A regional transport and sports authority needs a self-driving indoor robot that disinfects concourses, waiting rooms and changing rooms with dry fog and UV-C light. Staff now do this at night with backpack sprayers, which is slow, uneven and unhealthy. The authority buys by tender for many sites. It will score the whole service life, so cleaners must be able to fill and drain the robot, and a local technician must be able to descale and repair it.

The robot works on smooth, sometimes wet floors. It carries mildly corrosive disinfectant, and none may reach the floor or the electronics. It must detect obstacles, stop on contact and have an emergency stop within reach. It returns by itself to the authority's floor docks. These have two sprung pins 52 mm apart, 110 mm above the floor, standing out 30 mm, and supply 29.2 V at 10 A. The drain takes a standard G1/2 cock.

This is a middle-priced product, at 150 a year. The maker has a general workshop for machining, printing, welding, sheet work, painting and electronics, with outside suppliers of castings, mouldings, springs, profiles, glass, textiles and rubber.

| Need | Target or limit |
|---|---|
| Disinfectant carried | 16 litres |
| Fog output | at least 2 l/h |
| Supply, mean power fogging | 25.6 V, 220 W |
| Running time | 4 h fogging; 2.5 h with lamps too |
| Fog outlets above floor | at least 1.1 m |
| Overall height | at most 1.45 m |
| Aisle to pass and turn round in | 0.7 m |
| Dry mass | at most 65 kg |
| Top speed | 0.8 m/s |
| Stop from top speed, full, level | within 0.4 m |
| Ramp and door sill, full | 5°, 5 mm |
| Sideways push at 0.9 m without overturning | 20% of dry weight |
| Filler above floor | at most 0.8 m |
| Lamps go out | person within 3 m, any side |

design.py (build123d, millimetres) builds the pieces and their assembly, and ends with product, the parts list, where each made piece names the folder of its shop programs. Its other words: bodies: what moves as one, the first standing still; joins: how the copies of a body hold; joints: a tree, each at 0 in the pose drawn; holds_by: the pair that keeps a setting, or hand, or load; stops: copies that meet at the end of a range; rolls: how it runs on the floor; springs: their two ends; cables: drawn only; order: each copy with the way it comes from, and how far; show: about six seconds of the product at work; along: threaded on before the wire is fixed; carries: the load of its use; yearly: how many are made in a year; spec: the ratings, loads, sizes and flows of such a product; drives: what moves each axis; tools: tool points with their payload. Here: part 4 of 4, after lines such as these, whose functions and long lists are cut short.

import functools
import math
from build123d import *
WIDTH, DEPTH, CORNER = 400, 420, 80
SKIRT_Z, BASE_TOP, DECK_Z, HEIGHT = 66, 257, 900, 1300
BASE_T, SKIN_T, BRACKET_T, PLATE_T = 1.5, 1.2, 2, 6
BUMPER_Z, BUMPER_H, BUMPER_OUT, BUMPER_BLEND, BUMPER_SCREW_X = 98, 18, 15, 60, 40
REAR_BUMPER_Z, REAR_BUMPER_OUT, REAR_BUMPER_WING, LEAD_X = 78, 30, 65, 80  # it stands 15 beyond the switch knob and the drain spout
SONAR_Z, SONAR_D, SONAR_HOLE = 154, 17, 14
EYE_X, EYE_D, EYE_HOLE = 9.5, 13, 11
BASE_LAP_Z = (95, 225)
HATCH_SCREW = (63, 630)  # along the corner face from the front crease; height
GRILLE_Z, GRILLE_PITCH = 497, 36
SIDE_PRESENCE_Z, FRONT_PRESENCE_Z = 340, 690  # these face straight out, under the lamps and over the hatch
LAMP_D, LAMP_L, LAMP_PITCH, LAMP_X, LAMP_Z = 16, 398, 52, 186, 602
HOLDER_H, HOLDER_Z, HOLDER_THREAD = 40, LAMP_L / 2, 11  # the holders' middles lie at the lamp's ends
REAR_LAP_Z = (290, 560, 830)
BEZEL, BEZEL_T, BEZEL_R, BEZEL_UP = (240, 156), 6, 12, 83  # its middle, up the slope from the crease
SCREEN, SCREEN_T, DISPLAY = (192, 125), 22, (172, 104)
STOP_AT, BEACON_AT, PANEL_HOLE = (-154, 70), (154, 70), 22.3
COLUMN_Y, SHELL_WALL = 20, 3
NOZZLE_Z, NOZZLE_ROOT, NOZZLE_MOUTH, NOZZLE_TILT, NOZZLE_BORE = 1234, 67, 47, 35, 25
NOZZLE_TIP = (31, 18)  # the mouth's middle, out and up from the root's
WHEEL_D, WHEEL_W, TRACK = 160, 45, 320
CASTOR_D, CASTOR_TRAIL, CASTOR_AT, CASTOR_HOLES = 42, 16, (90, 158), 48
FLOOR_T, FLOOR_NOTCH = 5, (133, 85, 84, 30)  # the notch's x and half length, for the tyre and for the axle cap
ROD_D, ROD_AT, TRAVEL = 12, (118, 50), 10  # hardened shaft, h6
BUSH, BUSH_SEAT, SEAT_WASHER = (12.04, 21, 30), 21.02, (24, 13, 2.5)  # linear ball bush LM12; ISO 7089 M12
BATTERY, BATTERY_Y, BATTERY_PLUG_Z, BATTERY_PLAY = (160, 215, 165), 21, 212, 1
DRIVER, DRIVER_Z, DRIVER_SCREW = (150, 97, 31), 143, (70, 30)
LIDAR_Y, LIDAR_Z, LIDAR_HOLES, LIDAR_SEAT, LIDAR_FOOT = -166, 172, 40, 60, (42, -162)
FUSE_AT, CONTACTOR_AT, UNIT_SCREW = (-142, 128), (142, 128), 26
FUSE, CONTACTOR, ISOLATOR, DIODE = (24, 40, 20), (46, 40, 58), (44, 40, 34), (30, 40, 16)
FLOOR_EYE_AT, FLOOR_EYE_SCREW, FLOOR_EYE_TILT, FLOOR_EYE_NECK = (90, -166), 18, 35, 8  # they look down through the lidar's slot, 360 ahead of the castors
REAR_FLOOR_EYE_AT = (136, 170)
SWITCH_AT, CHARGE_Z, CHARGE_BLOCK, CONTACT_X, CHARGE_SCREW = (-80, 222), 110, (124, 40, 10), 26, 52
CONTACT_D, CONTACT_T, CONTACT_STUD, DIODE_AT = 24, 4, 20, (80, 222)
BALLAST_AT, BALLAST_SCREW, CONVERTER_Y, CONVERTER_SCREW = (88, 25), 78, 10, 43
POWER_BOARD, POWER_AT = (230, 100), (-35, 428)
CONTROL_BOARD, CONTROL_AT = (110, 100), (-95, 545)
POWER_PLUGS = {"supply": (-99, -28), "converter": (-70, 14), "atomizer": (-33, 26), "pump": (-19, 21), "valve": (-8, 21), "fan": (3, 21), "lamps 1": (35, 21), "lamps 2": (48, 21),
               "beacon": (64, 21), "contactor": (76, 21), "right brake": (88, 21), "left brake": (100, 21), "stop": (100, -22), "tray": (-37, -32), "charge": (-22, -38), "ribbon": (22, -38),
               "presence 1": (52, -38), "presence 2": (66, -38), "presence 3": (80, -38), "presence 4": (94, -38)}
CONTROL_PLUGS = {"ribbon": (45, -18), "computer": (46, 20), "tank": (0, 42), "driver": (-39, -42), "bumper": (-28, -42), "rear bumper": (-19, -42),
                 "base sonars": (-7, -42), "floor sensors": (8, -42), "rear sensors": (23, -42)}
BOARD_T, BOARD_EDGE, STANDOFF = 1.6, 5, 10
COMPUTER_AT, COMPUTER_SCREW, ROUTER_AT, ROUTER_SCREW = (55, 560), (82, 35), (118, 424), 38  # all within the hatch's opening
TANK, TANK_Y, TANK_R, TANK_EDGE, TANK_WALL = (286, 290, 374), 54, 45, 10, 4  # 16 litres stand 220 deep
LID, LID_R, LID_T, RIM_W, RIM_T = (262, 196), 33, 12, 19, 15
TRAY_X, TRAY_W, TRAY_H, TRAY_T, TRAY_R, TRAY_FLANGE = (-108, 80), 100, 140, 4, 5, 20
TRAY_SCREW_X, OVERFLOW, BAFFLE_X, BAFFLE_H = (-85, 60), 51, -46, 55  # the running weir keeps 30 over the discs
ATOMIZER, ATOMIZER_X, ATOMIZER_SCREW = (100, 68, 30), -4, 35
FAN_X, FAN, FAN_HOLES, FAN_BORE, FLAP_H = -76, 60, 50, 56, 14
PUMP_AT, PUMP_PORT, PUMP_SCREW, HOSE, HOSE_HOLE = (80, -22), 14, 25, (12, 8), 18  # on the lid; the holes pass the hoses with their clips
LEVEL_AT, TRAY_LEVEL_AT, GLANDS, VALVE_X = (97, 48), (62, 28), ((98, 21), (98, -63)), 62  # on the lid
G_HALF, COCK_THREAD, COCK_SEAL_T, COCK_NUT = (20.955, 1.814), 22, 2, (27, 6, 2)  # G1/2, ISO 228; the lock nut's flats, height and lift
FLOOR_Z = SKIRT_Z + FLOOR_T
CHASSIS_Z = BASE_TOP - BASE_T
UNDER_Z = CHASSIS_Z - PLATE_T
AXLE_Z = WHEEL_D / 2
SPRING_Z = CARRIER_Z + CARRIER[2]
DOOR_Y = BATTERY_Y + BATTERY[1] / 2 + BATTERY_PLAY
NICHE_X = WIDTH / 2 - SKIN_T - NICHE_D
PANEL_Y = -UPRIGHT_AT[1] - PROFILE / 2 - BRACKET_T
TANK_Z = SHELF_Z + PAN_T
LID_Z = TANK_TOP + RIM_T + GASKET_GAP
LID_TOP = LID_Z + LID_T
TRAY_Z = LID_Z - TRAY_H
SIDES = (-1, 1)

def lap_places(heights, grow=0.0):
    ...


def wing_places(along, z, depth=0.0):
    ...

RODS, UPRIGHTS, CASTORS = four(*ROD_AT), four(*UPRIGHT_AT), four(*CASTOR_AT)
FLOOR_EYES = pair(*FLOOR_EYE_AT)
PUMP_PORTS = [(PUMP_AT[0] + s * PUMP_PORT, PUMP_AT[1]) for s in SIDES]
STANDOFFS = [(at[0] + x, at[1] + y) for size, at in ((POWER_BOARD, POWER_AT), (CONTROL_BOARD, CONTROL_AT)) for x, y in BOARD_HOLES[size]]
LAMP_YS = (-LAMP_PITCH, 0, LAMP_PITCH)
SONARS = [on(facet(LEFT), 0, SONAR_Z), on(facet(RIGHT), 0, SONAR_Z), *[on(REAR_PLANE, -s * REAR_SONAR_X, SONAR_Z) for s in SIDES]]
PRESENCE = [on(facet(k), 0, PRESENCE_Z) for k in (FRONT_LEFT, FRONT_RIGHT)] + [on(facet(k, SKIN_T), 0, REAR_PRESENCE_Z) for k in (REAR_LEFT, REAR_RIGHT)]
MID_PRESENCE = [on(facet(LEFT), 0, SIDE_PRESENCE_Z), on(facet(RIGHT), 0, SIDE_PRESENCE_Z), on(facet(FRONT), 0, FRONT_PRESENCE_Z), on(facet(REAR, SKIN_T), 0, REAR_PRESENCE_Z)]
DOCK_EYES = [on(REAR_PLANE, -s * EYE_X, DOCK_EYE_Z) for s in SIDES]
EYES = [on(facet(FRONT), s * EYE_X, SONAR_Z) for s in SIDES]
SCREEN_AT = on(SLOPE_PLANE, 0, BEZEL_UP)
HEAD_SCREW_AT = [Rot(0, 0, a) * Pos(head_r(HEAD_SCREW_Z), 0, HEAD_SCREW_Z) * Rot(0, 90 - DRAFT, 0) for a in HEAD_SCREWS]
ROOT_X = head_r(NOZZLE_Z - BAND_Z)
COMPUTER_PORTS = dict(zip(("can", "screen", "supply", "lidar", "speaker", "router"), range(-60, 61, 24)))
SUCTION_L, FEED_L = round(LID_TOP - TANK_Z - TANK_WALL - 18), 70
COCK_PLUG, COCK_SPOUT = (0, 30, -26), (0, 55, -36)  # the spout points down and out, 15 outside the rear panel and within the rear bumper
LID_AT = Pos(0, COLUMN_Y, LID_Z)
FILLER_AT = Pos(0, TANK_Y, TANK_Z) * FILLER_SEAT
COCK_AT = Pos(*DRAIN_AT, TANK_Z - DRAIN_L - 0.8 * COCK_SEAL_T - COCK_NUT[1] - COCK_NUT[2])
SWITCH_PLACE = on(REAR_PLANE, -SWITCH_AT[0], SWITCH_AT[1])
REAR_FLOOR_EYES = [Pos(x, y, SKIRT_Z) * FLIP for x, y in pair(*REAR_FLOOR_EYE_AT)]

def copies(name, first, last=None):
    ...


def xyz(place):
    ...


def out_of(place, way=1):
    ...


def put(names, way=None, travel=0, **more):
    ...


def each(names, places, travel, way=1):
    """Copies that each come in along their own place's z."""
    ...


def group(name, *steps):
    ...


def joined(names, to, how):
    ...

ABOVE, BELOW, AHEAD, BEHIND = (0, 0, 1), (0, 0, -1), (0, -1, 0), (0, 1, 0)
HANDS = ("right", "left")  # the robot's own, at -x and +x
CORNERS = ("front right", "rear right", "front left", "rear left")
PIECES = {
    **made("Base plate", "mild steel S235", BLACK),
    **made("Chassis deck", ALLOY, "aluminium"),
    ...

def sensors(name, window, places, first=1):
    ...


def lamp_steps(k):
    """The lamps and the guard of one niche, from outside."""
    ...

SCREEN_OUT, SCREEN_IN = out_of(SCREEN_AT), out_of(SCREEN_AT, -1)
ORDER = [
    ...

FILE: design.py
    group("fascia", put("Fascia-1"), put("@bezel", SCREEN_OUT, 10), put("@screen", SCREEN_IN, 60), put(copies("Bezel screw", 4), SCREEN_IN, 10),
          put("@top plate", BEHIND, 30), put(copies("Top edge screw", 5, 6), ABOVE, 16)),
    put("@fascia", ABOVE, 200), put(copies("Top plate screw", 4) + copies("Top edge screw", 4), ABOVE, 25),
    group("deck", put("Deck-1"), put(["Stop button body-1", "Stop button head-1"], ABOVE, 20), put(["Beacon-1", "Beacon lens-1"], ABOVE, 22),
          put(["Stop button nut-1", "Beacon nut-1"], BELOW, 40), put("Stop button contacts-1", BELOW, 25)),
    put("@deck", ABOVE, 60), put("Collar-1", ABOVE, 30),
    group("column", put("Column-1"), put("Column foot-1", BELOW, 15), *each(copies("Head insert", 3), HEAD_SCREW_AT, 8)),
    put("@column", ABOVE, 10), put(copies("Column washer", 4), ABOVE, 330), put(copies("Column screw", 4), ABOVE, 330),
    # the tank's fittings and the tray's walls are hot-air welded
    group("tray", put("Tray-1"), put(["Tray end-1", "Tray weir-1", "Baffle-1"], ABOVE, 145), put("Atomizer-1", path=[[14, 0, 0], [0, 0, 145]]), put(copies("Atomizer screw", 2), BELOW, 15), put("Return valve-1", BELOW, 15), put("Valve nut-1", ABOVE, 145)),
    group("pump", put("Pump-1"), put(["Feed hose-1", "Suction hose-1"], BELOW, 20), put(copies("Hose clip", 2), BELOW, 390)),
    group("lid", put("Tank lid-1"), put(copies("Lid insert", 4), BELOW, 12), put("Riser socket-1", ABOVE, 15), put("Riser seal-1", ABOVE, 15), put(copies("Gland", 2), ABOVE, 12),
          put("Pump gasket-1", ABOVE, 10), put("@pump", ABOVE, 400), put(copies("Pump screw", 2), ABOVE, 20), put(["Flap seat-1", "Flap-1"], ABOVE, 40), put(["Fan frame-1", "Fan rotor-1"], ABOVE, 40), put(copies("Fan screw", 4), ABOVE, 55),
          put(["Tank float switch-1", "Tray float switch-1"], BELOW, 20), put("Strainer-1", BELOW, 15), put("@tray", BELOW, 410), put(copies("Tray screw", 4), BELOW, 20)),
    # the cock's thread is sealed with PTFE tape; it is turned to the rear and then locked by its nut
    group("cock", put(["Drain cock body-1", "Drain cock plug-1"]), put("Drain cock nut-1", ABOVE, 24), put("Drain seal-1", ABOVE, 18)),
    group("tank", put("Tank-1"), put("Drain boss-1", BELOW, 10), put("Tank rim-1", ABOVE, 10), put("Filler neck-1", out_of(FILLER_AT), 10), put(copies("Rim insert", 10), ABOVE, 14),
          put("Drip pan-1", BELOW, 50), put("@cock", BELOW, 17), put("Lid gasket-1", ABOVE, 10), put(copies("Lid spacer", 10), ABOVE, 10), put("@lid", ABOVE, 400),
          put(copies("Lid screw", 7), ABOVE, 30), put("Tank stay-1", ABOVE, 40), put(copies("Stay screw", 3), ABOVE, 30), put("Filler cap-1", out_of(FILLER_AT), 20)),
    # for descaling, the tank slides out like a drawer once the rear panel is off and the head is lifted
    put("@tank", BEHIND, 330), put(copies("Frame screw", 5, 6), BEHIND, 12),
    *[group(f"nozzle {k}", put(f"Nozzle-{k}"), put(f"Nozzle seal-{k}", (-s, 0, 0), 8)) for k, s in ((1, 1), (2, -1))],
    # riser and outlet pipes are solvent-cemented into the manifold, and the nozzles bonded to the cap
    group("head", put("Head cap-1"), put("Manifold-1", BELOW, 70), put("Outlet pipe-1", (1, 0, 0), 100), put("Outlet pipe-2", (-1, 0, 0), 100),
          put("@nozzle 1", (1, 0, 0), 12), put("@nozzle 2", (-1, 0, 0), 12), put("Riser-1", BELOW, 30)),
    put("@head", ABOVE, 440), *each(copies("Head screw", 3), HEAD_SCREW_AT, 12),
    group("lidar", put("Lidar bracket-1"), put(["Lidar base-1", "Lidar head-1"], ABOVE, 10), put(copies("Lidar screw", 4), BELOW, 10)),
    put("@lidar", BELOW, 165), put(copies("Lidar foot screw", 2), BELOW, 10),
    put("Battery-1", BEHIND, 320),
    group("door", put("Battery door-1"), put(copies("Driver stud", 4), AHEAD, 15), put("Motor driver-1", BEHIND, 15), put(copies("Driver nut", 4), BEHIND, 12)),
    put("@door", BEHIND, 100), put(copies("Door screw", 4), BEHIND, 90),
    group("charging block", put("Charging block-1"), put(copies("Charging contact", 2), BEHIND, 25), put(copies("Contact nut", 2), AHEAD, 18)),
    group("base rear", put("Base rear cover-1"), put(copies("Diode stud", 2) + copies("Switch stud", 2), BEHIND, 15), put("Charging diode-1", AHEAD, 15), put("Main switch body-1", AHEAD, 15),
          put(copies("Diode nut", 2) + copies("Main switch nut", 2), AHEAD, 12), put("Main switch knob-1", BEHIND, 20), put("@charging block", BEHIND, 20), put(copies("Block screw", 2), AHEAD, 14),
          put(copies("Contact nut", 3, 4), AHEAD, 18),  # the leads' ring terminals are clamped between each contact's two nuts
          put(copies("Sonar", 3, 4) + ["Lead grommet-2"], BEHIND, 14), *sensors("Dock receiver", "Dock receiver window", DOCK_EYES), put("Rear bumper-1", BEHIND, 80)),
    put("@base rear", BEHIND, 90), *each(copies("Base rear screw", 4), lap_places(BASE_LAP_Z), 12),
    group("rear panel", put("Rear panel-1"), *sensors("Presence sensor", "Presence lens", PRESENCE[2:], 3), *sensors("Presence sensor", "Presence lens", MID_PRESENCE[3:], 8)),
    put("@rear panel", BEHIND, 110), *each(copies("Rear screw", 6), lap_places(REAR_LAP_Z), 12),
    put(["Computer-1", "Power board-1", "Control board-1", "Router-1"], AHEAD, 120), put(copies("Board screw", len(STANDOFFS)) + copies("Computer screw", 6), AHEAD, 110),
    *lamp_steps(1), *lamp_steps(2),
    group("hatch", put("Hatch-1"), put(copies("Speaker stud", 2), AHEAD, 12), put("Speaker-1", BEHIND, 60), put(copies("Speaker nut", 2), BEHIND, 10)),
    put("@hatch", AHEAD, 70), *each(copies("Hatch screw", 2), wing_places(*HATCH_SCREW), 10),
]


def cable(d, colour, *corners, carried=("chassis", 0)):
    """A cable by its corners, each rounded to four diameters where there is room. carried: the body that its first points ride on, and how many. All."""
    p = [Vector(c) for c in corners]
    ways, lengths = [(b - a).normalized() for a, b in zip(p, p[1:])], [(b - a).length for a, b in zip(p, p[1:])]
    wanted = [0, *[4 * d * math.tan(math.radians(a.get_angle(b)) / 2) for a, b in zip(ways, ways[1:])], 0]
    room = [min(1, (length - 0.5) / (a + b)) for length, a, b in zip(lengths, wanted, wanted[1:])]
    points = [(p[0], ways[0])]
    for k in range(1, len(p) - 1):
        back = wanted[k] * min(room[k - 1], room[k])
        points += [(p[k] - ways[k - 1] * back, ways[k - 1]), (p[k] + ways[k] * back, ways[k])]
    points.append((p[-1], ways[-1]))
    return {"d": d, "finish": f"{colour} plastic", "through": [[carried[0] if k < carried[1] else "chassis", xyz(at), xyz(way)] for k, (at, way) in enumerate(points)]}


def wires(*corners, colours=("red", "black")):
    """Single wires side by side, at the plugs' pitch of 2.5."""
    shifts = [Vector(2.5, 1.6, 1.6) if 1 < k < len(corners) - 2 else Vector(2.5, 0, 0) for k in range(len(corners))]
    return [cable(1.6, colour, *[Vector(c) + shift * (n - (len(colours) - 1) / 2) for c, shift in zip(corners, shifts)]) for n, colour in enumerate(colours)]


def plug(board, name, out=28):
    """The first two corners of a cable that leaves a board's socket."""
    (x, z), (u, v) = (POWER_AT, POWER_PLUGS[name]) if board == "power" else (CONTROL_AT, CONTROL_PLUGS[name])
    return [(x + u, PANEL_Y - STANDOFF - BOARD_T - rise, z + v) for rise in (0, out)]


def down(board, name, out, z):
    """From a socket down to the room under the shelf."""
    x, y, _ = (start := plug(board, name, out))[1]
    return [*start, (x, y, z)]


def up(board, name, out, x, y, z):
    """From a socket up in front of the computer, to the tie slots at the panel's side, and over its edge."""
    at, front, _ = (start := plug(board, name, out))[1]
    return [*start, (at, front, 645), (x, y, 700), (x, y, z)]


def computer_port(name, front=None):
    """Down out of the computer's socket, and forward."""
    x, z = COMPUTER_AT[0] + COMPUTER_PORTS[name], COMPUTER_AT[1] - 74
    return [(x, PANEL_Y - 16, z + 23), (x, PANEL_Y - 16, z), *[(x, front, z)] * bool(front)]


def on_lid(place, z):
    return place[0], place[1] + COLUMN_Y, z


def tail(place, aside=0, panel=BASE_T):
    """The first two corners of a push-in sensor's lead."""
    return [xyz(place * Pos(aside, 0, -panel - depth)) for depth in (7.5, 21)]


SOCKET_Y, PORT_Y, PORT_Z = BATTERY_Y + BATTERY[1] / 2 - 4, DOOR_Y + BASE_T + 14, DRIVER_Z + DRIVER[1] / 2 - 4
CONTACT_Y = DEPTH / 2 + BASE_T + CHARGE_BLOCK[2] - CONTACT_T + 1 - CONTACT_STUD
DIODE_Y, WINDOW_Z = DEPTH / 2 - DIODE[2] - 9, TRAY_Z + TRAY_T + OVERFLOW + 12
FUSE_STUDS = [(FUSE_AT[0], FUSE_AT[1] + s * 11, FLOOR_Z + FUSE[2] + 9) for s in SIDES]
CONTACTOR_STUDS = [(CONTACTOR_AT[0], CONTACTOR_AT[1] + s * 11, FLOOR_Z + CONTACTOR[2] + 15) for s in SIDES]
SWITCH_STUDS = [(SWITCH_AT[0] + s * 11, DEPTH / 2 - ISOLATOR[2] - 15, SWITCH_AT[1]) for s in SIDES]
UNIT_Z, GAP_Y, PEG_X, SONAR_X, NECK_Z = CHASSIS_Z + 17, -98, NICHE_X - 3, WIDTH / 2 - 6, CHASSIS_Z + 2

# Rails
#   25.6 V: battery, slow 50 A fuse, 100 A isolator; from there the 100 A contactor and the power board. At work 22 A, and 74 A for the seconds of the drives' peak.
#   Drive, 25.6 V, 30 A peak a wheel: contactor to the two-channel driver; each hub motor's phases, Hall sensors and encoder share one cable.
#   Work, 25.6 V, 15 A fuse, behind the work relay: atomizer 5.4 A; pump, valve and fan 0.3 A each, each behind a 0.5 A resettable fuse; each has a MOSFET.
#   Lamps, from the work rail through the lamp relay and a MOSFET: two ballasts, 2.6 A each. The controller reads back whether either has stuck.
#   Charge, 29.2 V, 10 A from the dock: through the charging diode and its 15 A fuse, so the bare contacts are dead off the dock; a sense wire tells that they have met.
#   Auxiliary, 25.6 V, 3 A fuse: beacon, presence sensors, the coils of contactor and relays, both brakes (0.3 A each) and the 5 V regulator.
#   12 V, 6 A: converter (7.5 A fuse) to the computer, which feeds lidar, touchscreen and router by their data cables, and drives the speaker.
#   5 V, 0.5 A: by the ribbon to the control board, and on to sonars, floor sensors and docking receivers (RS485), both safety edges and the tank's floats. The tray's float breaks the atomizer's gate line.
# The stop button's contacts drop the contactor, both brakes' magnets and both relays; the computer stays on. The driver takes its commands by CAN.
# A safety edge that is pressed, cut or unplugged drops contactor and brakes by a comparator. The eight presence sensors' contacts lie in series with the lamp relay's coil.
# The tank's leads part at the boards' plugs, and go out with it.
# The leads to the hatch and to both rear covers hang in service loops, so that each cover comes off far enough for a hand to undo them.
CABLES = [
    # battery, fuse, main switch, contactor, driver
    cable(6, "red", (25, SOCKET_Y, BATTERY_PLUG_Z), (25, 169, BATTERY_PLUG_Z), (-15, 169, 195), (-118, 169, 195), (*FUSE_STUDS[1][:2], 150), FUSE_STUDS[1]),
    cable(6, "red", FUSE_STUDS[0], (*FUSE_STUDS[0][:2], 125), (-178, 122, 150), (-178, 122, SWITCH_AT[1]), (-125, 141, SWITCH_AT[1]), (SWITCH_STUDS[0][0], 141, SWITCH_AT[1]), SWITCH_STUDS[0]),
    cable(6, "red", SWITCH_STUDS[1], (SWITCH_STUDS[1][0], 138, SWITCH_AT[1]), (-40, 138, 231), (*CONTACTOR_STUDS[1][:2], 231), CONTACTOR_STUDS[1]),
    cable(6, "red", CONTACTOR_STUDS[0], (*CONTACTOR_STUDS[0][:2], 210), (110, PORT_Y, 210), (40, PORT_Y, 210), (40, PORT_Y, PORT_Z)),
    cable(6, "black", (16, SOCKET_Y, BATTERY_PLUG_Z), (16, PORT_Y, BATTERY_PLUG_Z), (16, PORT_Y, PORT_Z)),
    cable(4, "black", (-CONTACT_X, CONTACT_Y, CHARGE_Z), (-CONTACT_X, 178, CHARGE_Z), (-70, 178, CHARGE_Z), (-70, 178, 170), (-25, 178, 170), (-25, 178, BATTERY_PLUG_Z + 3), (-25, SOCKET_Y, BATTERY_PLUG_Z + 3)),
    cable(4, "red", (CONTACT_X, CONTACT_Y, CHARGE_Z), (CONTACT_X, 176, CHARGE_Z), (DIODE_AT[0] + 11, 169, 195), (DIODE_AT[0] + 11, 169, DIODE_AT[1]), (DIODE_AT[0] + 11, DIODE_Y, DIODE_AT[1])),
    cable(4, "red", (DIODE_AT[0] - 11, DIODE_Y, DIODE_AT[1]), (DIODE_AT[0] - 11, 167, DIODE_AT[1]), (63, 166, 168), (33, 166, 168), (33, 166, 225), (-15, 160, BATTERY_PLUG_Z + 8), (-15, SOCKET_Y, BATTERY_PLUG_Z + 3)),
    *[cable(6, "black", (s * (ROD_AT[0] - 11), 1.7, AXLE_Z), (s * 88, 1.7, AXLE_Z), (s * 88, 1.7, 165), (s * 90, 78, 165), (s * 112, 105, 165), (s * 112, PORT_Y, DRIVER_Z), (s * 60, PORT_Y, DRIVER_Z),
            carried=(f"{hand} carrier", 5)) for s, hand in zip(SIDES, HANDS)],
    # from the base to the boards
    *[cable(3, "orange", (s * (ROD_AT[0] - 11), -3.2, AXLE_Z), (s * 90, -3.2, AXLE_Z), (s * 90, -3.2, 170), (s * 92, GAP_Y - 4, 170), (s * 55, GAP_Y - 4, 185), (s * 55, GAP_Y - 4, 300),
            *down("power", f"{hand} brake", 32, 315)[::-1], carried=(f"{hand} carrier", 5)) for s, hand in zip(SIDES, HANDS)],
    cable(4, "red", *down("power", "supply", 34, 300), (-48, -60, 300), (-44, 150, 300), (-44, 150, 235), (-52, 135, 200), (-100, 135, 200), (-100, SWITCH_STUDS[1][1], 203), (*SWITCH_STUDS[1][:2], 203), SWITCH_STUDS[1]),
    cable(4, "black", *down("power", "supply", 28, 306), (-43, -60, 306), (-37, 154, 306), (-37, 154, 225), (10, PORT_Y, 220), (10, PORT_Y, PORT_Z)),
    cable(4, "violet", *down("control", "driver", 41, 312), (-53, -60, 312), (-39, PORT_Y, 312), (-39, PORT_Y, PORT_Z)),
    cable(3, "grey", *down("power", "contactor", 34, 300), (50, -60, 300), (44, 152, 300), (44, 152, 222), (104, 158, 215), (104, CONTACTOR_AT[1] + 10, 100), (CONTACTOR_AT[0] - CONTACTOR[0] / 2, CONTACTOR_AT[1] + 10, 100)),
    cable(2, "red", *down("power", "charge", 30, 296), (42, -60, 296), (42, 146, 296), (42, 146, 238), (34, 184, 225), (44, 184, 84), (CONTACT_X, 184, 84), (CONTACT_X, 184, CHARGE_Z), (CONTACT_X, CONTACT_Y, CHARGE_Z)),
    cable(4, "blue", *computer_port("lidar", -164), (72, -164, 320), (52, GAP_Y + 3, 300), (52, GAP_Y + 3, 180), (0, GAP_Y + 3, 180), (0, LIDAR_Y + 28, 180)),
    # safety edges
    cable(3, "grey", *down("control", "bumper", 42, 322), (60, GAP_Y + 1, 290), (60, GAP_Y + 1, 150), (LEAD_X, GAP_Y + 1, BUMPER_Z), (LEAD_X, -DEPTH / 2 - 3, BUMPER_Z)),
    cable(3, "grey", *down("control", "rear bumper", 36, 318), (39, -60, 318), (39, 156, 318), (39, 156, 225), (50, 176, 205), (118, 182, 125), (118, 184, REAR_BUMPER_Z), (LEAD_X, 184, REAR_BUMPER_Z), (LEAD_X, DEPTH / 2 + BASE_T + 3, REAR_BUMPER_Z)),
    # sonars, floor sensors and docking receivers, each group from sensor to sensor
    cable(3, "grey", *down("control", "base sonars", 36, 295), (-55, GAP_Y + 2, 295), (-55, GAP_Y + 2, 200), (-70, GAP_Y + 2, 185), (-150, GAP_Y + 2, 185), (-165, -60, 185), (-SONAR_X, -40, 185), (-SONAR_X, 2, 185), (-SONAR_X, 2, SONAR_Z + 6)),
    *[cable(3, "grey", (s * SONAR_X, -2, SONAR_Z + 6), (s * SONAR_X, -2, 180), (s * SONAR_X, -42, 180), (s * 150, GAP_Y - 4, 180), (s * 70, -130, SONAR_Z), (s * (EYE_X + 2), -170, SONAR_Z), (s * (EYE_X + 2), 9 - DEPTH / 2, SONAR_Z)) for s in SIDES],
    cable(3, "grey", *tail(EYES[0], 2), *tail(EYES[1], -2)[::-1]),
    cable(3, "grey", *down("control", "floor sensors", 30, 290), (FLOOR_EYES[0][0] - 2, FLOOR_EYES[0][1], 280), (FLOOR_EYES[0][0] - 2, FLOOR_EYES[0][1], NECK_Z)),
    cable(3, "grey", *[(s * (FLOOR_EYE_AT[0] - 2), FLOOR_EYE_AT[1], z) for s, z in ((-1, NECK_Z), (-1, 274), (1, 274), (1, NECK_Z))]),
    cable(3, "grey", *down("control", "rear sensors", 40, 308), (35, -60, 308), (35, 151, 308), (35, 151, 240), (12, 176, 232), (-16, 180, 108), (EYE_X, 189, 108), *tail(DOCK_EYES[1])[::-1]),
    cable(3, "grey", *tail(DOCK_EYES[0], -2.5), *tail(DOCK_EYES[1], 2.5)[::-1]),
    *[cable(3, "grey", *tail(eye, -2.5 * s), *tail(sonar, 2 * s)[::-1]) for s, eye, sonar in zip(SIDES, DOCK_EYES, SONARS[2:])],
    *[cable(3, "grey", *tail(sonar, -2 * s), (s * 112, 189, 192), (s * REAR_FLOOR_EYE_AT[0], REAR_FLOOR_EYE_AT[1], 192), tail(eye, panel=FLOOR_T)[0]) for s, sonar, eye in zip(SIDES, SONARS[2:], REAR_FLOOR_EYES)],
    # presence sensors
    *[cable(3, "grey", *down("power", f"presence {k}", 20 + 3 * k, 364), (s * 153, -154, 364), (s * 153, -154, 690), *tail(place, panel=SKIN_T)[::-1]) for k, (s, place) in enumerate(zip(SIDES, PRESENCE), 1)],
    *[cable(3, "grey", *down("power", f"presence {k}", 20 + 3 * k, 358), (s * 153, -140, 358), (s * 153, -140, 690), (s * 133, -140, 760), (s * 133, -128, 880), (s * 133, 145, 880), (s * 120, 150, 755), (s * 145, 155, 755),
            *tail(place, panel=SKIN_T)[::-1]) for k, (s, place) in enumerate(zip(SIDES, PRESENCE[2:]), 3)],
    # those that face straight out hang on their neighbours at the corners
    *[cable(3, "grey", *tail(mid, panel=SKIN_T), (s * 178, -134, SIDE_PRESENCE_Z), (s * 178, -134, 750), (s * 147, -152, 750), *tail(place, 3.5 * s, SKIN_T)[::-1]) for s, mid, place in zip(SIDES, MID_PRESENCE, PRESENCE)],
    cable(3, "grey", *tail(MID_PRESENCE[2], panel=SKIN_T), *tail(PRESENCE[1], -3.5, SKIN_T)[::-1]),
    cable(3, "grey", *tail(MID_PRESENCE[3], panel=SKIN_T), *tail(PRESENCE[3], 3.5, SKIN_T)[::-1]),
    # computer and what it feeds
    cable(4, "black", *down("power", "converter", 28, 290), (-18, -70, UNIT_Z - 5), (-18, CONVERTER_Y - 33, UNIT_Z - 5)),
    cable(4, "black", *computer_port("supply", -178), (46, -178, 290), (18, -70, UNIT_Z - 5), (18, CONVERTER_Y - 33, UNIT_Z - 5)),
    cable(3, "violet", *computer_port("can", -162), *down("control", "computer", 24, 490)[::-1]),
    cable(4, "blue", *computer_port("router"), *[(ROUTER_AT[0] + 17, PANEL_Y - 14, ROUTER_AT[1] + rise) for rise in (48, 28)]),
    cable(3, "black", *computer_port("speaker", -166), (112, -180, 470), (112, -180, 385), (84, -176, 385), (84, -172, GRILLE_Z), (60, -172, GRILLE_Z), (60, SKIN_T + 22 - DEPTH / 2, GRILLE_Z)),
    cable(5, "black", *computer_port("screen", -176), (19, -176, 660), (0, -142, 720), (0, -142, 770), *[xyz(SCREEN_AT * Pos(0, 0, BEZEL_T - SCREEN_T + rise)) for rise in (-22, 4)]),
    cable(1, "grey", *plug("power", "ribbon", 20), *plug("control", "ribbon", 20)[::-1]),
    # lamps
    *[cable(4, "white", *down("power", f"lamps {k}", 28, 318), (s * BALLAST_AT[0], -135, 305), (s * BALLAST_AT[0], -75, UNIT_Z), (s * BALLAST_AT[0], BALLAST_AT[1] - 67, UNIT_Z)) for k, s in enumerate(SIDES, 1)],
    *[cable(2, "white", (s * PEG_X, y, LAMP_Z + end * (HOLDER_Z + 10)), (s * 153, y, LAMP_Z + end * (HOLDER_Z + 10)), (s * 153, y + 4 + 4 * end, 330), (s * 125, 112, 300),
            (s * (BALLAST_AT[0] - y / 6), 112, UNIT_Z + 2 * end), (s * (BALLAST_AT[0] - y / 6), BALLAST_AT[1] + 67, UNIT_Z + 2 * end)) for s in SIDES for end in SIDES for y in LAMP_YS],
    # fog unit
    cable(5, "black", *up("power", "atomizer", 44, 126, -131, 832), on_lid((110, -10), 832), on_lid(GLANDS[0], 832), on_lid(GLANDS[0], WINDOW_Z), on_lid((42, 0), WINDOW_Z), on_lid((42, 0), TRAY_Z + TRAY_T + ATOMIZER[2])),
    cable(4, "black", *up("power", "valve", 38, 140, -131, 826), on_lid(GLANDS[1], 826), on_lid(GLANDS[1], TRAY_Z - 14.5), on_lid((VALVE_X, GLANDS[1][1]), TRAY_Z - 14.5), on_lid((VALVE_X, -45), TRAY_Z - 14.5)),
    *wires(*up("power", "pump", 34, 131, -136, 842), on_lid((131, PUMP_AT[1]), 842), on_lid((PUMP_AT[0] + 16, PUMP_AT[1]), 842)),
    *wires(*up("power", "tray", 38, 137, -136, 822), on_lid((137, 70), 822), on_lid((TRAY_LEVEL_AT[0], 70), 822), on_lid(TRAY_LEVEL_AT, 822), on_lid(TRAY_LEVEL_AT, LID_TOP)),
    *wires(*up("control", "tank", 40, 124, -136, 815), on_lid((124, LEVEL_AT[1]), 815), on_lid(LEVEL_AT, 815), on_lid(LEVEL_AT, LID_TOP), colours=("red", "yellow", "black")),
    *wires(*up("power", "fan", 42, -128, -131, 825), on_lid((-128, 0), 825), on_lid((-128, 0), LID_TOP + FLAP_H + 14), on_lid((FAN_X - FAN / 2 + 0.2, 0), LID_TOP + FLAP_H + 14)),
    # deck
    cable(4, "yellow", *up("power", "stop", 44, -139, -131, 835), (-139, 0, 835), (STOP_AT[0] + 7, STOP_AT[1] - 10, 835), (STOP_AT[0] + 7, STOP_AT[1] - 10, DECK_Z - 37)),
    *wires(*up("power", "beacon", 36, 144, -131, 850), (144, 0, 850), (*BEACON_AT, 850), (*BEACON_AT, DECK_Z - 18)),
]


product = {
    "name": "Dry-fog and UV-C disinfection robot",
    "yearly": 150,
    "pieces": PIECES,
    "bodies": {
        "chassis": ["Base plate-1"],
        **{f"{hand} carrier": [f"Wheel carrier-{k}", f"Axle cap-{k}", f"Hub motor stator-{k}", f"Hub brake-{k}", *copies("Axle screw", 2 * k - 1, 2 * k), *copies("Spring seat", 2 * k - 1, 2 * k),
                               *copies("Guide bush", 2 * k - 1, 2 * k), *copies("Guide bush", 2 * k + 3, 2 * k + 4)] for k, hand in enumerate(HANDS, 1)},
        **{f"{hand} hub": [f"Hub motor rotor-{k}", f"Tyre-{k}", f"Hub brake lining-{k}"] for k, hand in enumerate(HANDS, 1)},
        **{f"{corner} fork": [f"Castor fork-{k}", f"Castor axle-{k}"] for k, corner in enumerate(CORNERS, 1)},
        **{f"{corner} roller": [f"Castor wheel-{k}"] for k, corner in enumerate(CORNERS, 1)},
        "lidar head": ["Lidar head-1"], "fan rotor": ["Fan rotor-1"], "stop head": ["Stop button head-1"], "switch knob": ["Main switch knob-1"], "cock plug": ["Drain cock plug-1"],
    },
    "joins": [
        *[[f"Guide bush-{k}", f"Wheel carrier-{(k - 1) % 4 // 2 + 1}", "glue"] for k in range(1, 9)],  # retaining compound
        # self-clinching nuts, studs and standoffs: the sheet flows into their undercuts, which aren't drawn
        *joined(copies("Driver stud", 4), "Battery door-1", "press"), *joined(copies("Diode stud", 2) + copies("Switch stud", 2), "Base rear cover-1", "press"), *joined(copies("Bracket nut", 2), "Front bracket-1", "press"),
        *joined(copies("Base nut", 4), "Base cover-1", "press"), *joined(copies("Cabinet nut", 10) + copies("Niche stud", 8), "Cabinet-1", "press"),
        *joined(copies("Hatch nut", 2), copies("Hatch frame", 2), "press"), *joined(copies("Speaker stud", 2), "Hatch-1", "press"),
        *joined(copies("Standoff", len(STANDOFFS)) + copies("Panel nut", 6), "Electronics panel-1", "press"),
        *joined(copies("Hanger nut", 2), "Screen bracket-1", "press"),
        # knurled inserts, set with heat
        *joined(copies("Bezel insert", 4), "Bezel-1", "press"), *joined(copies("Head insert", 3), "Column-1", "press"),
        *joined(copies("Rim insert", 10), "Tank rim-1", "press"), *joined(copies("Lid insert", 4), "Tank lid-1", "press"),
        *joined(copies("Sonar", 2) + copies("Front sonar", 2) + ["Lead grommet-1"], "Base cover-1", "snap"), *joined(copies("Sonar", 3, 4) + copies("Dock receiver", 2) + ["Lead grommet-2"], "Base rear cover-1", "snap"),
        *joined(copies("Presence sensor", 4), ["Cabinet-1", "Rear panel-1"], "snap"), *joined(copies("Presence sensor", 5, 8), ["Cabinet-1", "Cabinet-1", "Cabinet lintel-1", "Rear panel-1"], "snap"), *joined(copies("Rear floor sensor", 2), "Base plate-1", "snap"), *joined(copies("Grommet", 4), "Chassis deck-1", "snap"),
        # by their adhesive backing
        ["Bumper-1", "Base cover-1", "glue"], ["Rear bumper-1", "Base rear cover-1", "glue"], *joined(copies("Battery pad", 2) + copies("Stop ring", 4), "Base plate-1", "glue"), ["Seam seal-1", "Top plate-1", "glue"],
        ["Column foot-1", "Column-1", "glue"], *joined(copies("Hatch magnet", 2), copies("Hatch frame", 2), "glue"), *joined(copies("Hatch magnet", 2), "Hatch-1", "magnet"),
        *joined(copies("Nozzle", 2), "Head cap-1", "glue"),  # epoxy, on the masked saddle
        *joined(["Riser-1", *copies("Outlet pipe", 2)], "Manifold-1", "glue"),  # solvent cement
        *joined(["Cabinet lintel-1", *copies("Hatch frame", 2)], "Cabinet-1", "weld"), *joined(copies("Hatch frame", 2), "Cabinet lintel-1", "weld"), *joined(copies("Ejector nut", 2), copies("Hatch frame", 2), "weld"),
        *joined(["Tank rim-1", "Filler neck-1", "Drain boss-1"], "Tank-1", "weld"),
        *joined(["Tray end-1", "Tray weir-1", "Baffle-1"], "Tray-1", "weld"), ["Riser socket-1", "Tank lid-1", "weld"],
        *joined(["Feed hose-1", "Suction hose-1"], "Pump-1", "press"), ["Strainer-1", "Suction hose-1", "press"],  # over barbs
        *joined(copies("Hose clip", 2), ["Feed hose-1", "Suction hose-1"], "clamp"),
    ],
    "joints": [
        *[joint for s, hand in zip(SIDES, HANDS) for joint in (
            {"name": f"{hand} suspension", "type": "slide", "on": "chassis", "moves": f"{hand} carrier", "at": [s * ROD_AT[0], ROD_AT[1], SPRING_Z], "axis": [0, 0, 1], "range": [-TRAVEL, TRAVEL]},
            {"name": f"{hand} wheel", "type": "hinge", "on": f"{hand} carrier", "moves": f"{hand} hub", "at": [s * TRACK / 2, 0, AXLE_Z], "axis": [1, 0, 0]})],
        *[joint for (x, y), corner in zip(CASTORS, CORNERS) for joint in (
            {"name": f"{corner} swivel", "type": "hinge", "on": "chassis", "moves": f"{corner} fork", "at": [x, y, SKIRT_Z - 13], "axis": [0, 0, 1]},
            {"name": f"{corner} castor", "type": "hinge", "on": f"{corner} fork", "moves": f"{corner} roller", "at": [x, y + CASTOR_TRAIL, CASTOR_D / 2], "axis": [1, 0, 0]})],
        {"name": "lidar", "type": "hinge", "on": "chassis", "moves": "lidar head", "at": [0, LIDAR_Y, LIDAR_Z + 25], "axis": [0, 0, 1]},
        {"name": "fan", "type": "hinge", "on": "chassis", "moves": "fan rotor", "at": [FAN_X, COLUMN_Y, LID_TOP + 10], "axis": [0, 0, 1]},
        {"name": "stop button", "type": "slide", "on": "chassis", "moves": "stop head", "at": [*STOP_AT, DECK_Z], "axis": [0, 0, -1], "range": [0, 5], "holds_by": ["Stop button body-1", "Stop button head-1"]},
        {"name": "main switch", "type": "hinge", "on": "chassis", "moves": "switch knob", "at": xyz(SWITCH_PLACE), "axis": [0, 1, 0], "range": [0, 90], "holds_by": ["Main switch body-1", "Main switch knob-1"]},
        {"name": "drain cock", "type": "hinge", "on": "chassis", "moves": "cock plug", "at": xyz(COCK_AT * Pos(COCK_PLUG)), "axis": [1, 0, 0], "range": [0, 90], "holds_by": ["Drain cock body-1", "Drain cock plug-1"]},
    ],
    "stops": [stop for k, hand in enumerate(HANDS, 1) for stop in (
        {"joint": f"{hand} suspension", "at": TRAVEL, "between": [f"Wheel carrier-{k}", f"Bump stop-{k}"]},
        {"joint": f"{hand} suspension", "at": -TRAVEL, "between": [f"Wheel carrier-{k}", f"Stop ring-{2 * k}"]})],
    "springs": [{"copy": f"Wheel spring-{k}", "from": [f"{HANDS[x > 0]} carrier", [x, y, SPRING_Z + SEAT_WASHER[2]]], "to": ["chassis", [x, y, UNDER_Z]]} for k, (x, y) in enumerate(RODS, 1)],
    "drives": [
        # the controller keeps to 0.8 m/s (0.1 as it backs up to dock or wall) and 0.6 m/s2; from full speed the brakes stop the full robot in 0.3 m, and they hold it on 7 degrees
        *[{"joint": f"{hand} wheel", "by": [f"Hub motor stator-{k}", f"Hub motor rotor-{k}"], "rated": 4.7, "peak": 12, "speed": 1080, "brake": True} for k, hand in enumerate(HANDS, 1)],
        {"joint": "lidar", "by": ["Lidar base-1", "Lidar head-1"], "rated": 0.005, "peak": 0.01, "speed": 3600},
        {"joint": "fan", "by": ["Fan frame-1", "Fan rotor-1"], "rated": 0.004, "peak": 0.008, "speed": 42000},
    ],
    "tools": [{"on": "Tank-1", "at": [0, TANK_Y, TANK_Z + 110], "payload_kg": 16}],
    "rolls": {"along": [0, -1, 0], "wheels": [*[[f"{hand} wheel", f"Tyre-{k}"] for k, hand in enumerate(HANDS, 1)], *[[f"{corner} castor", f"Castor wheel-{k}"] for k, corner in enumerate(CORNERS, 1)]]},
    "carries": [{"on": ["Tank-1"], "newtons": 160}],
    "cables": CABLES,
    "order": ORDER,
    "show": [
        {"light": True, "seconds": 0.3},
        {"move": {"roll": 500, "lidar": 1080, "fan": 1800}, "seconds": 2},
        {"move": {"right suspension": 8, "left suspension": 8, "lidar": 1350, "fan": 2250}, "seconds": 0.4},
        {"move": {"right suspension": 0, "left suspension": 0, "lidar": 1620, "fan": 2700}, "seconds": 0.4},
        {"move": {**{f"{corner} swivel": 180 for corner in CORNERS}, "lidar": 2160, "fan": 3600}, "seconds": 0.9},
        {"move": {"roll": 0, "lidar": 3240, "fan": 5400}, "seconds": 2},
    ],
    "spec": {
        "size": [None, None, HEIGHT],
        "grams": 55000,
        "volts": 25.6, "watts": 220, "run_hours": 4,  # while fogging; with the lamps lit too, 350 W and 2.5 hours
        "mates": [["Drain boss-1", "G1/2"]],
        "flows": [{"of": "air", "bar": 0.002, "in": [FAN_X + 14, COLUMN_Y + 14, LID_Z + 6], "out": [s * (ROOT_X + NOZZLE_TIP[0] - 6), COLUMN_Y, NOZZLE_Z + NOZZLE_TIP[1] - 4], "bore": 20} for s in SIDES] + [
            {"of": "water", "bar": 0.1, "in": xyz(LID_AT * Pos(*PUMP_PORTS[1], LID_T - SUCTION_L - 7)), "out": xyz(LID_AT * Pos(*PUMP_PORTS[0], LID_T - FEED_L + 4)), "bore": 5},
            # the drain; over the liquid, the tank breathes through the nozzles
            {"of": "water", "bar": 0.03, "in": xyz(COCK_AT * Pos(0, 0, COCK_THREAD - 4)), "out": xyz(COCK_AT * Pos(COCK_SPOUT) * Pos(0, -3, 3)), "open": {"drain cock": 90}, "shut": {"drain cock": 0}, "bore": 9}],
    },
}
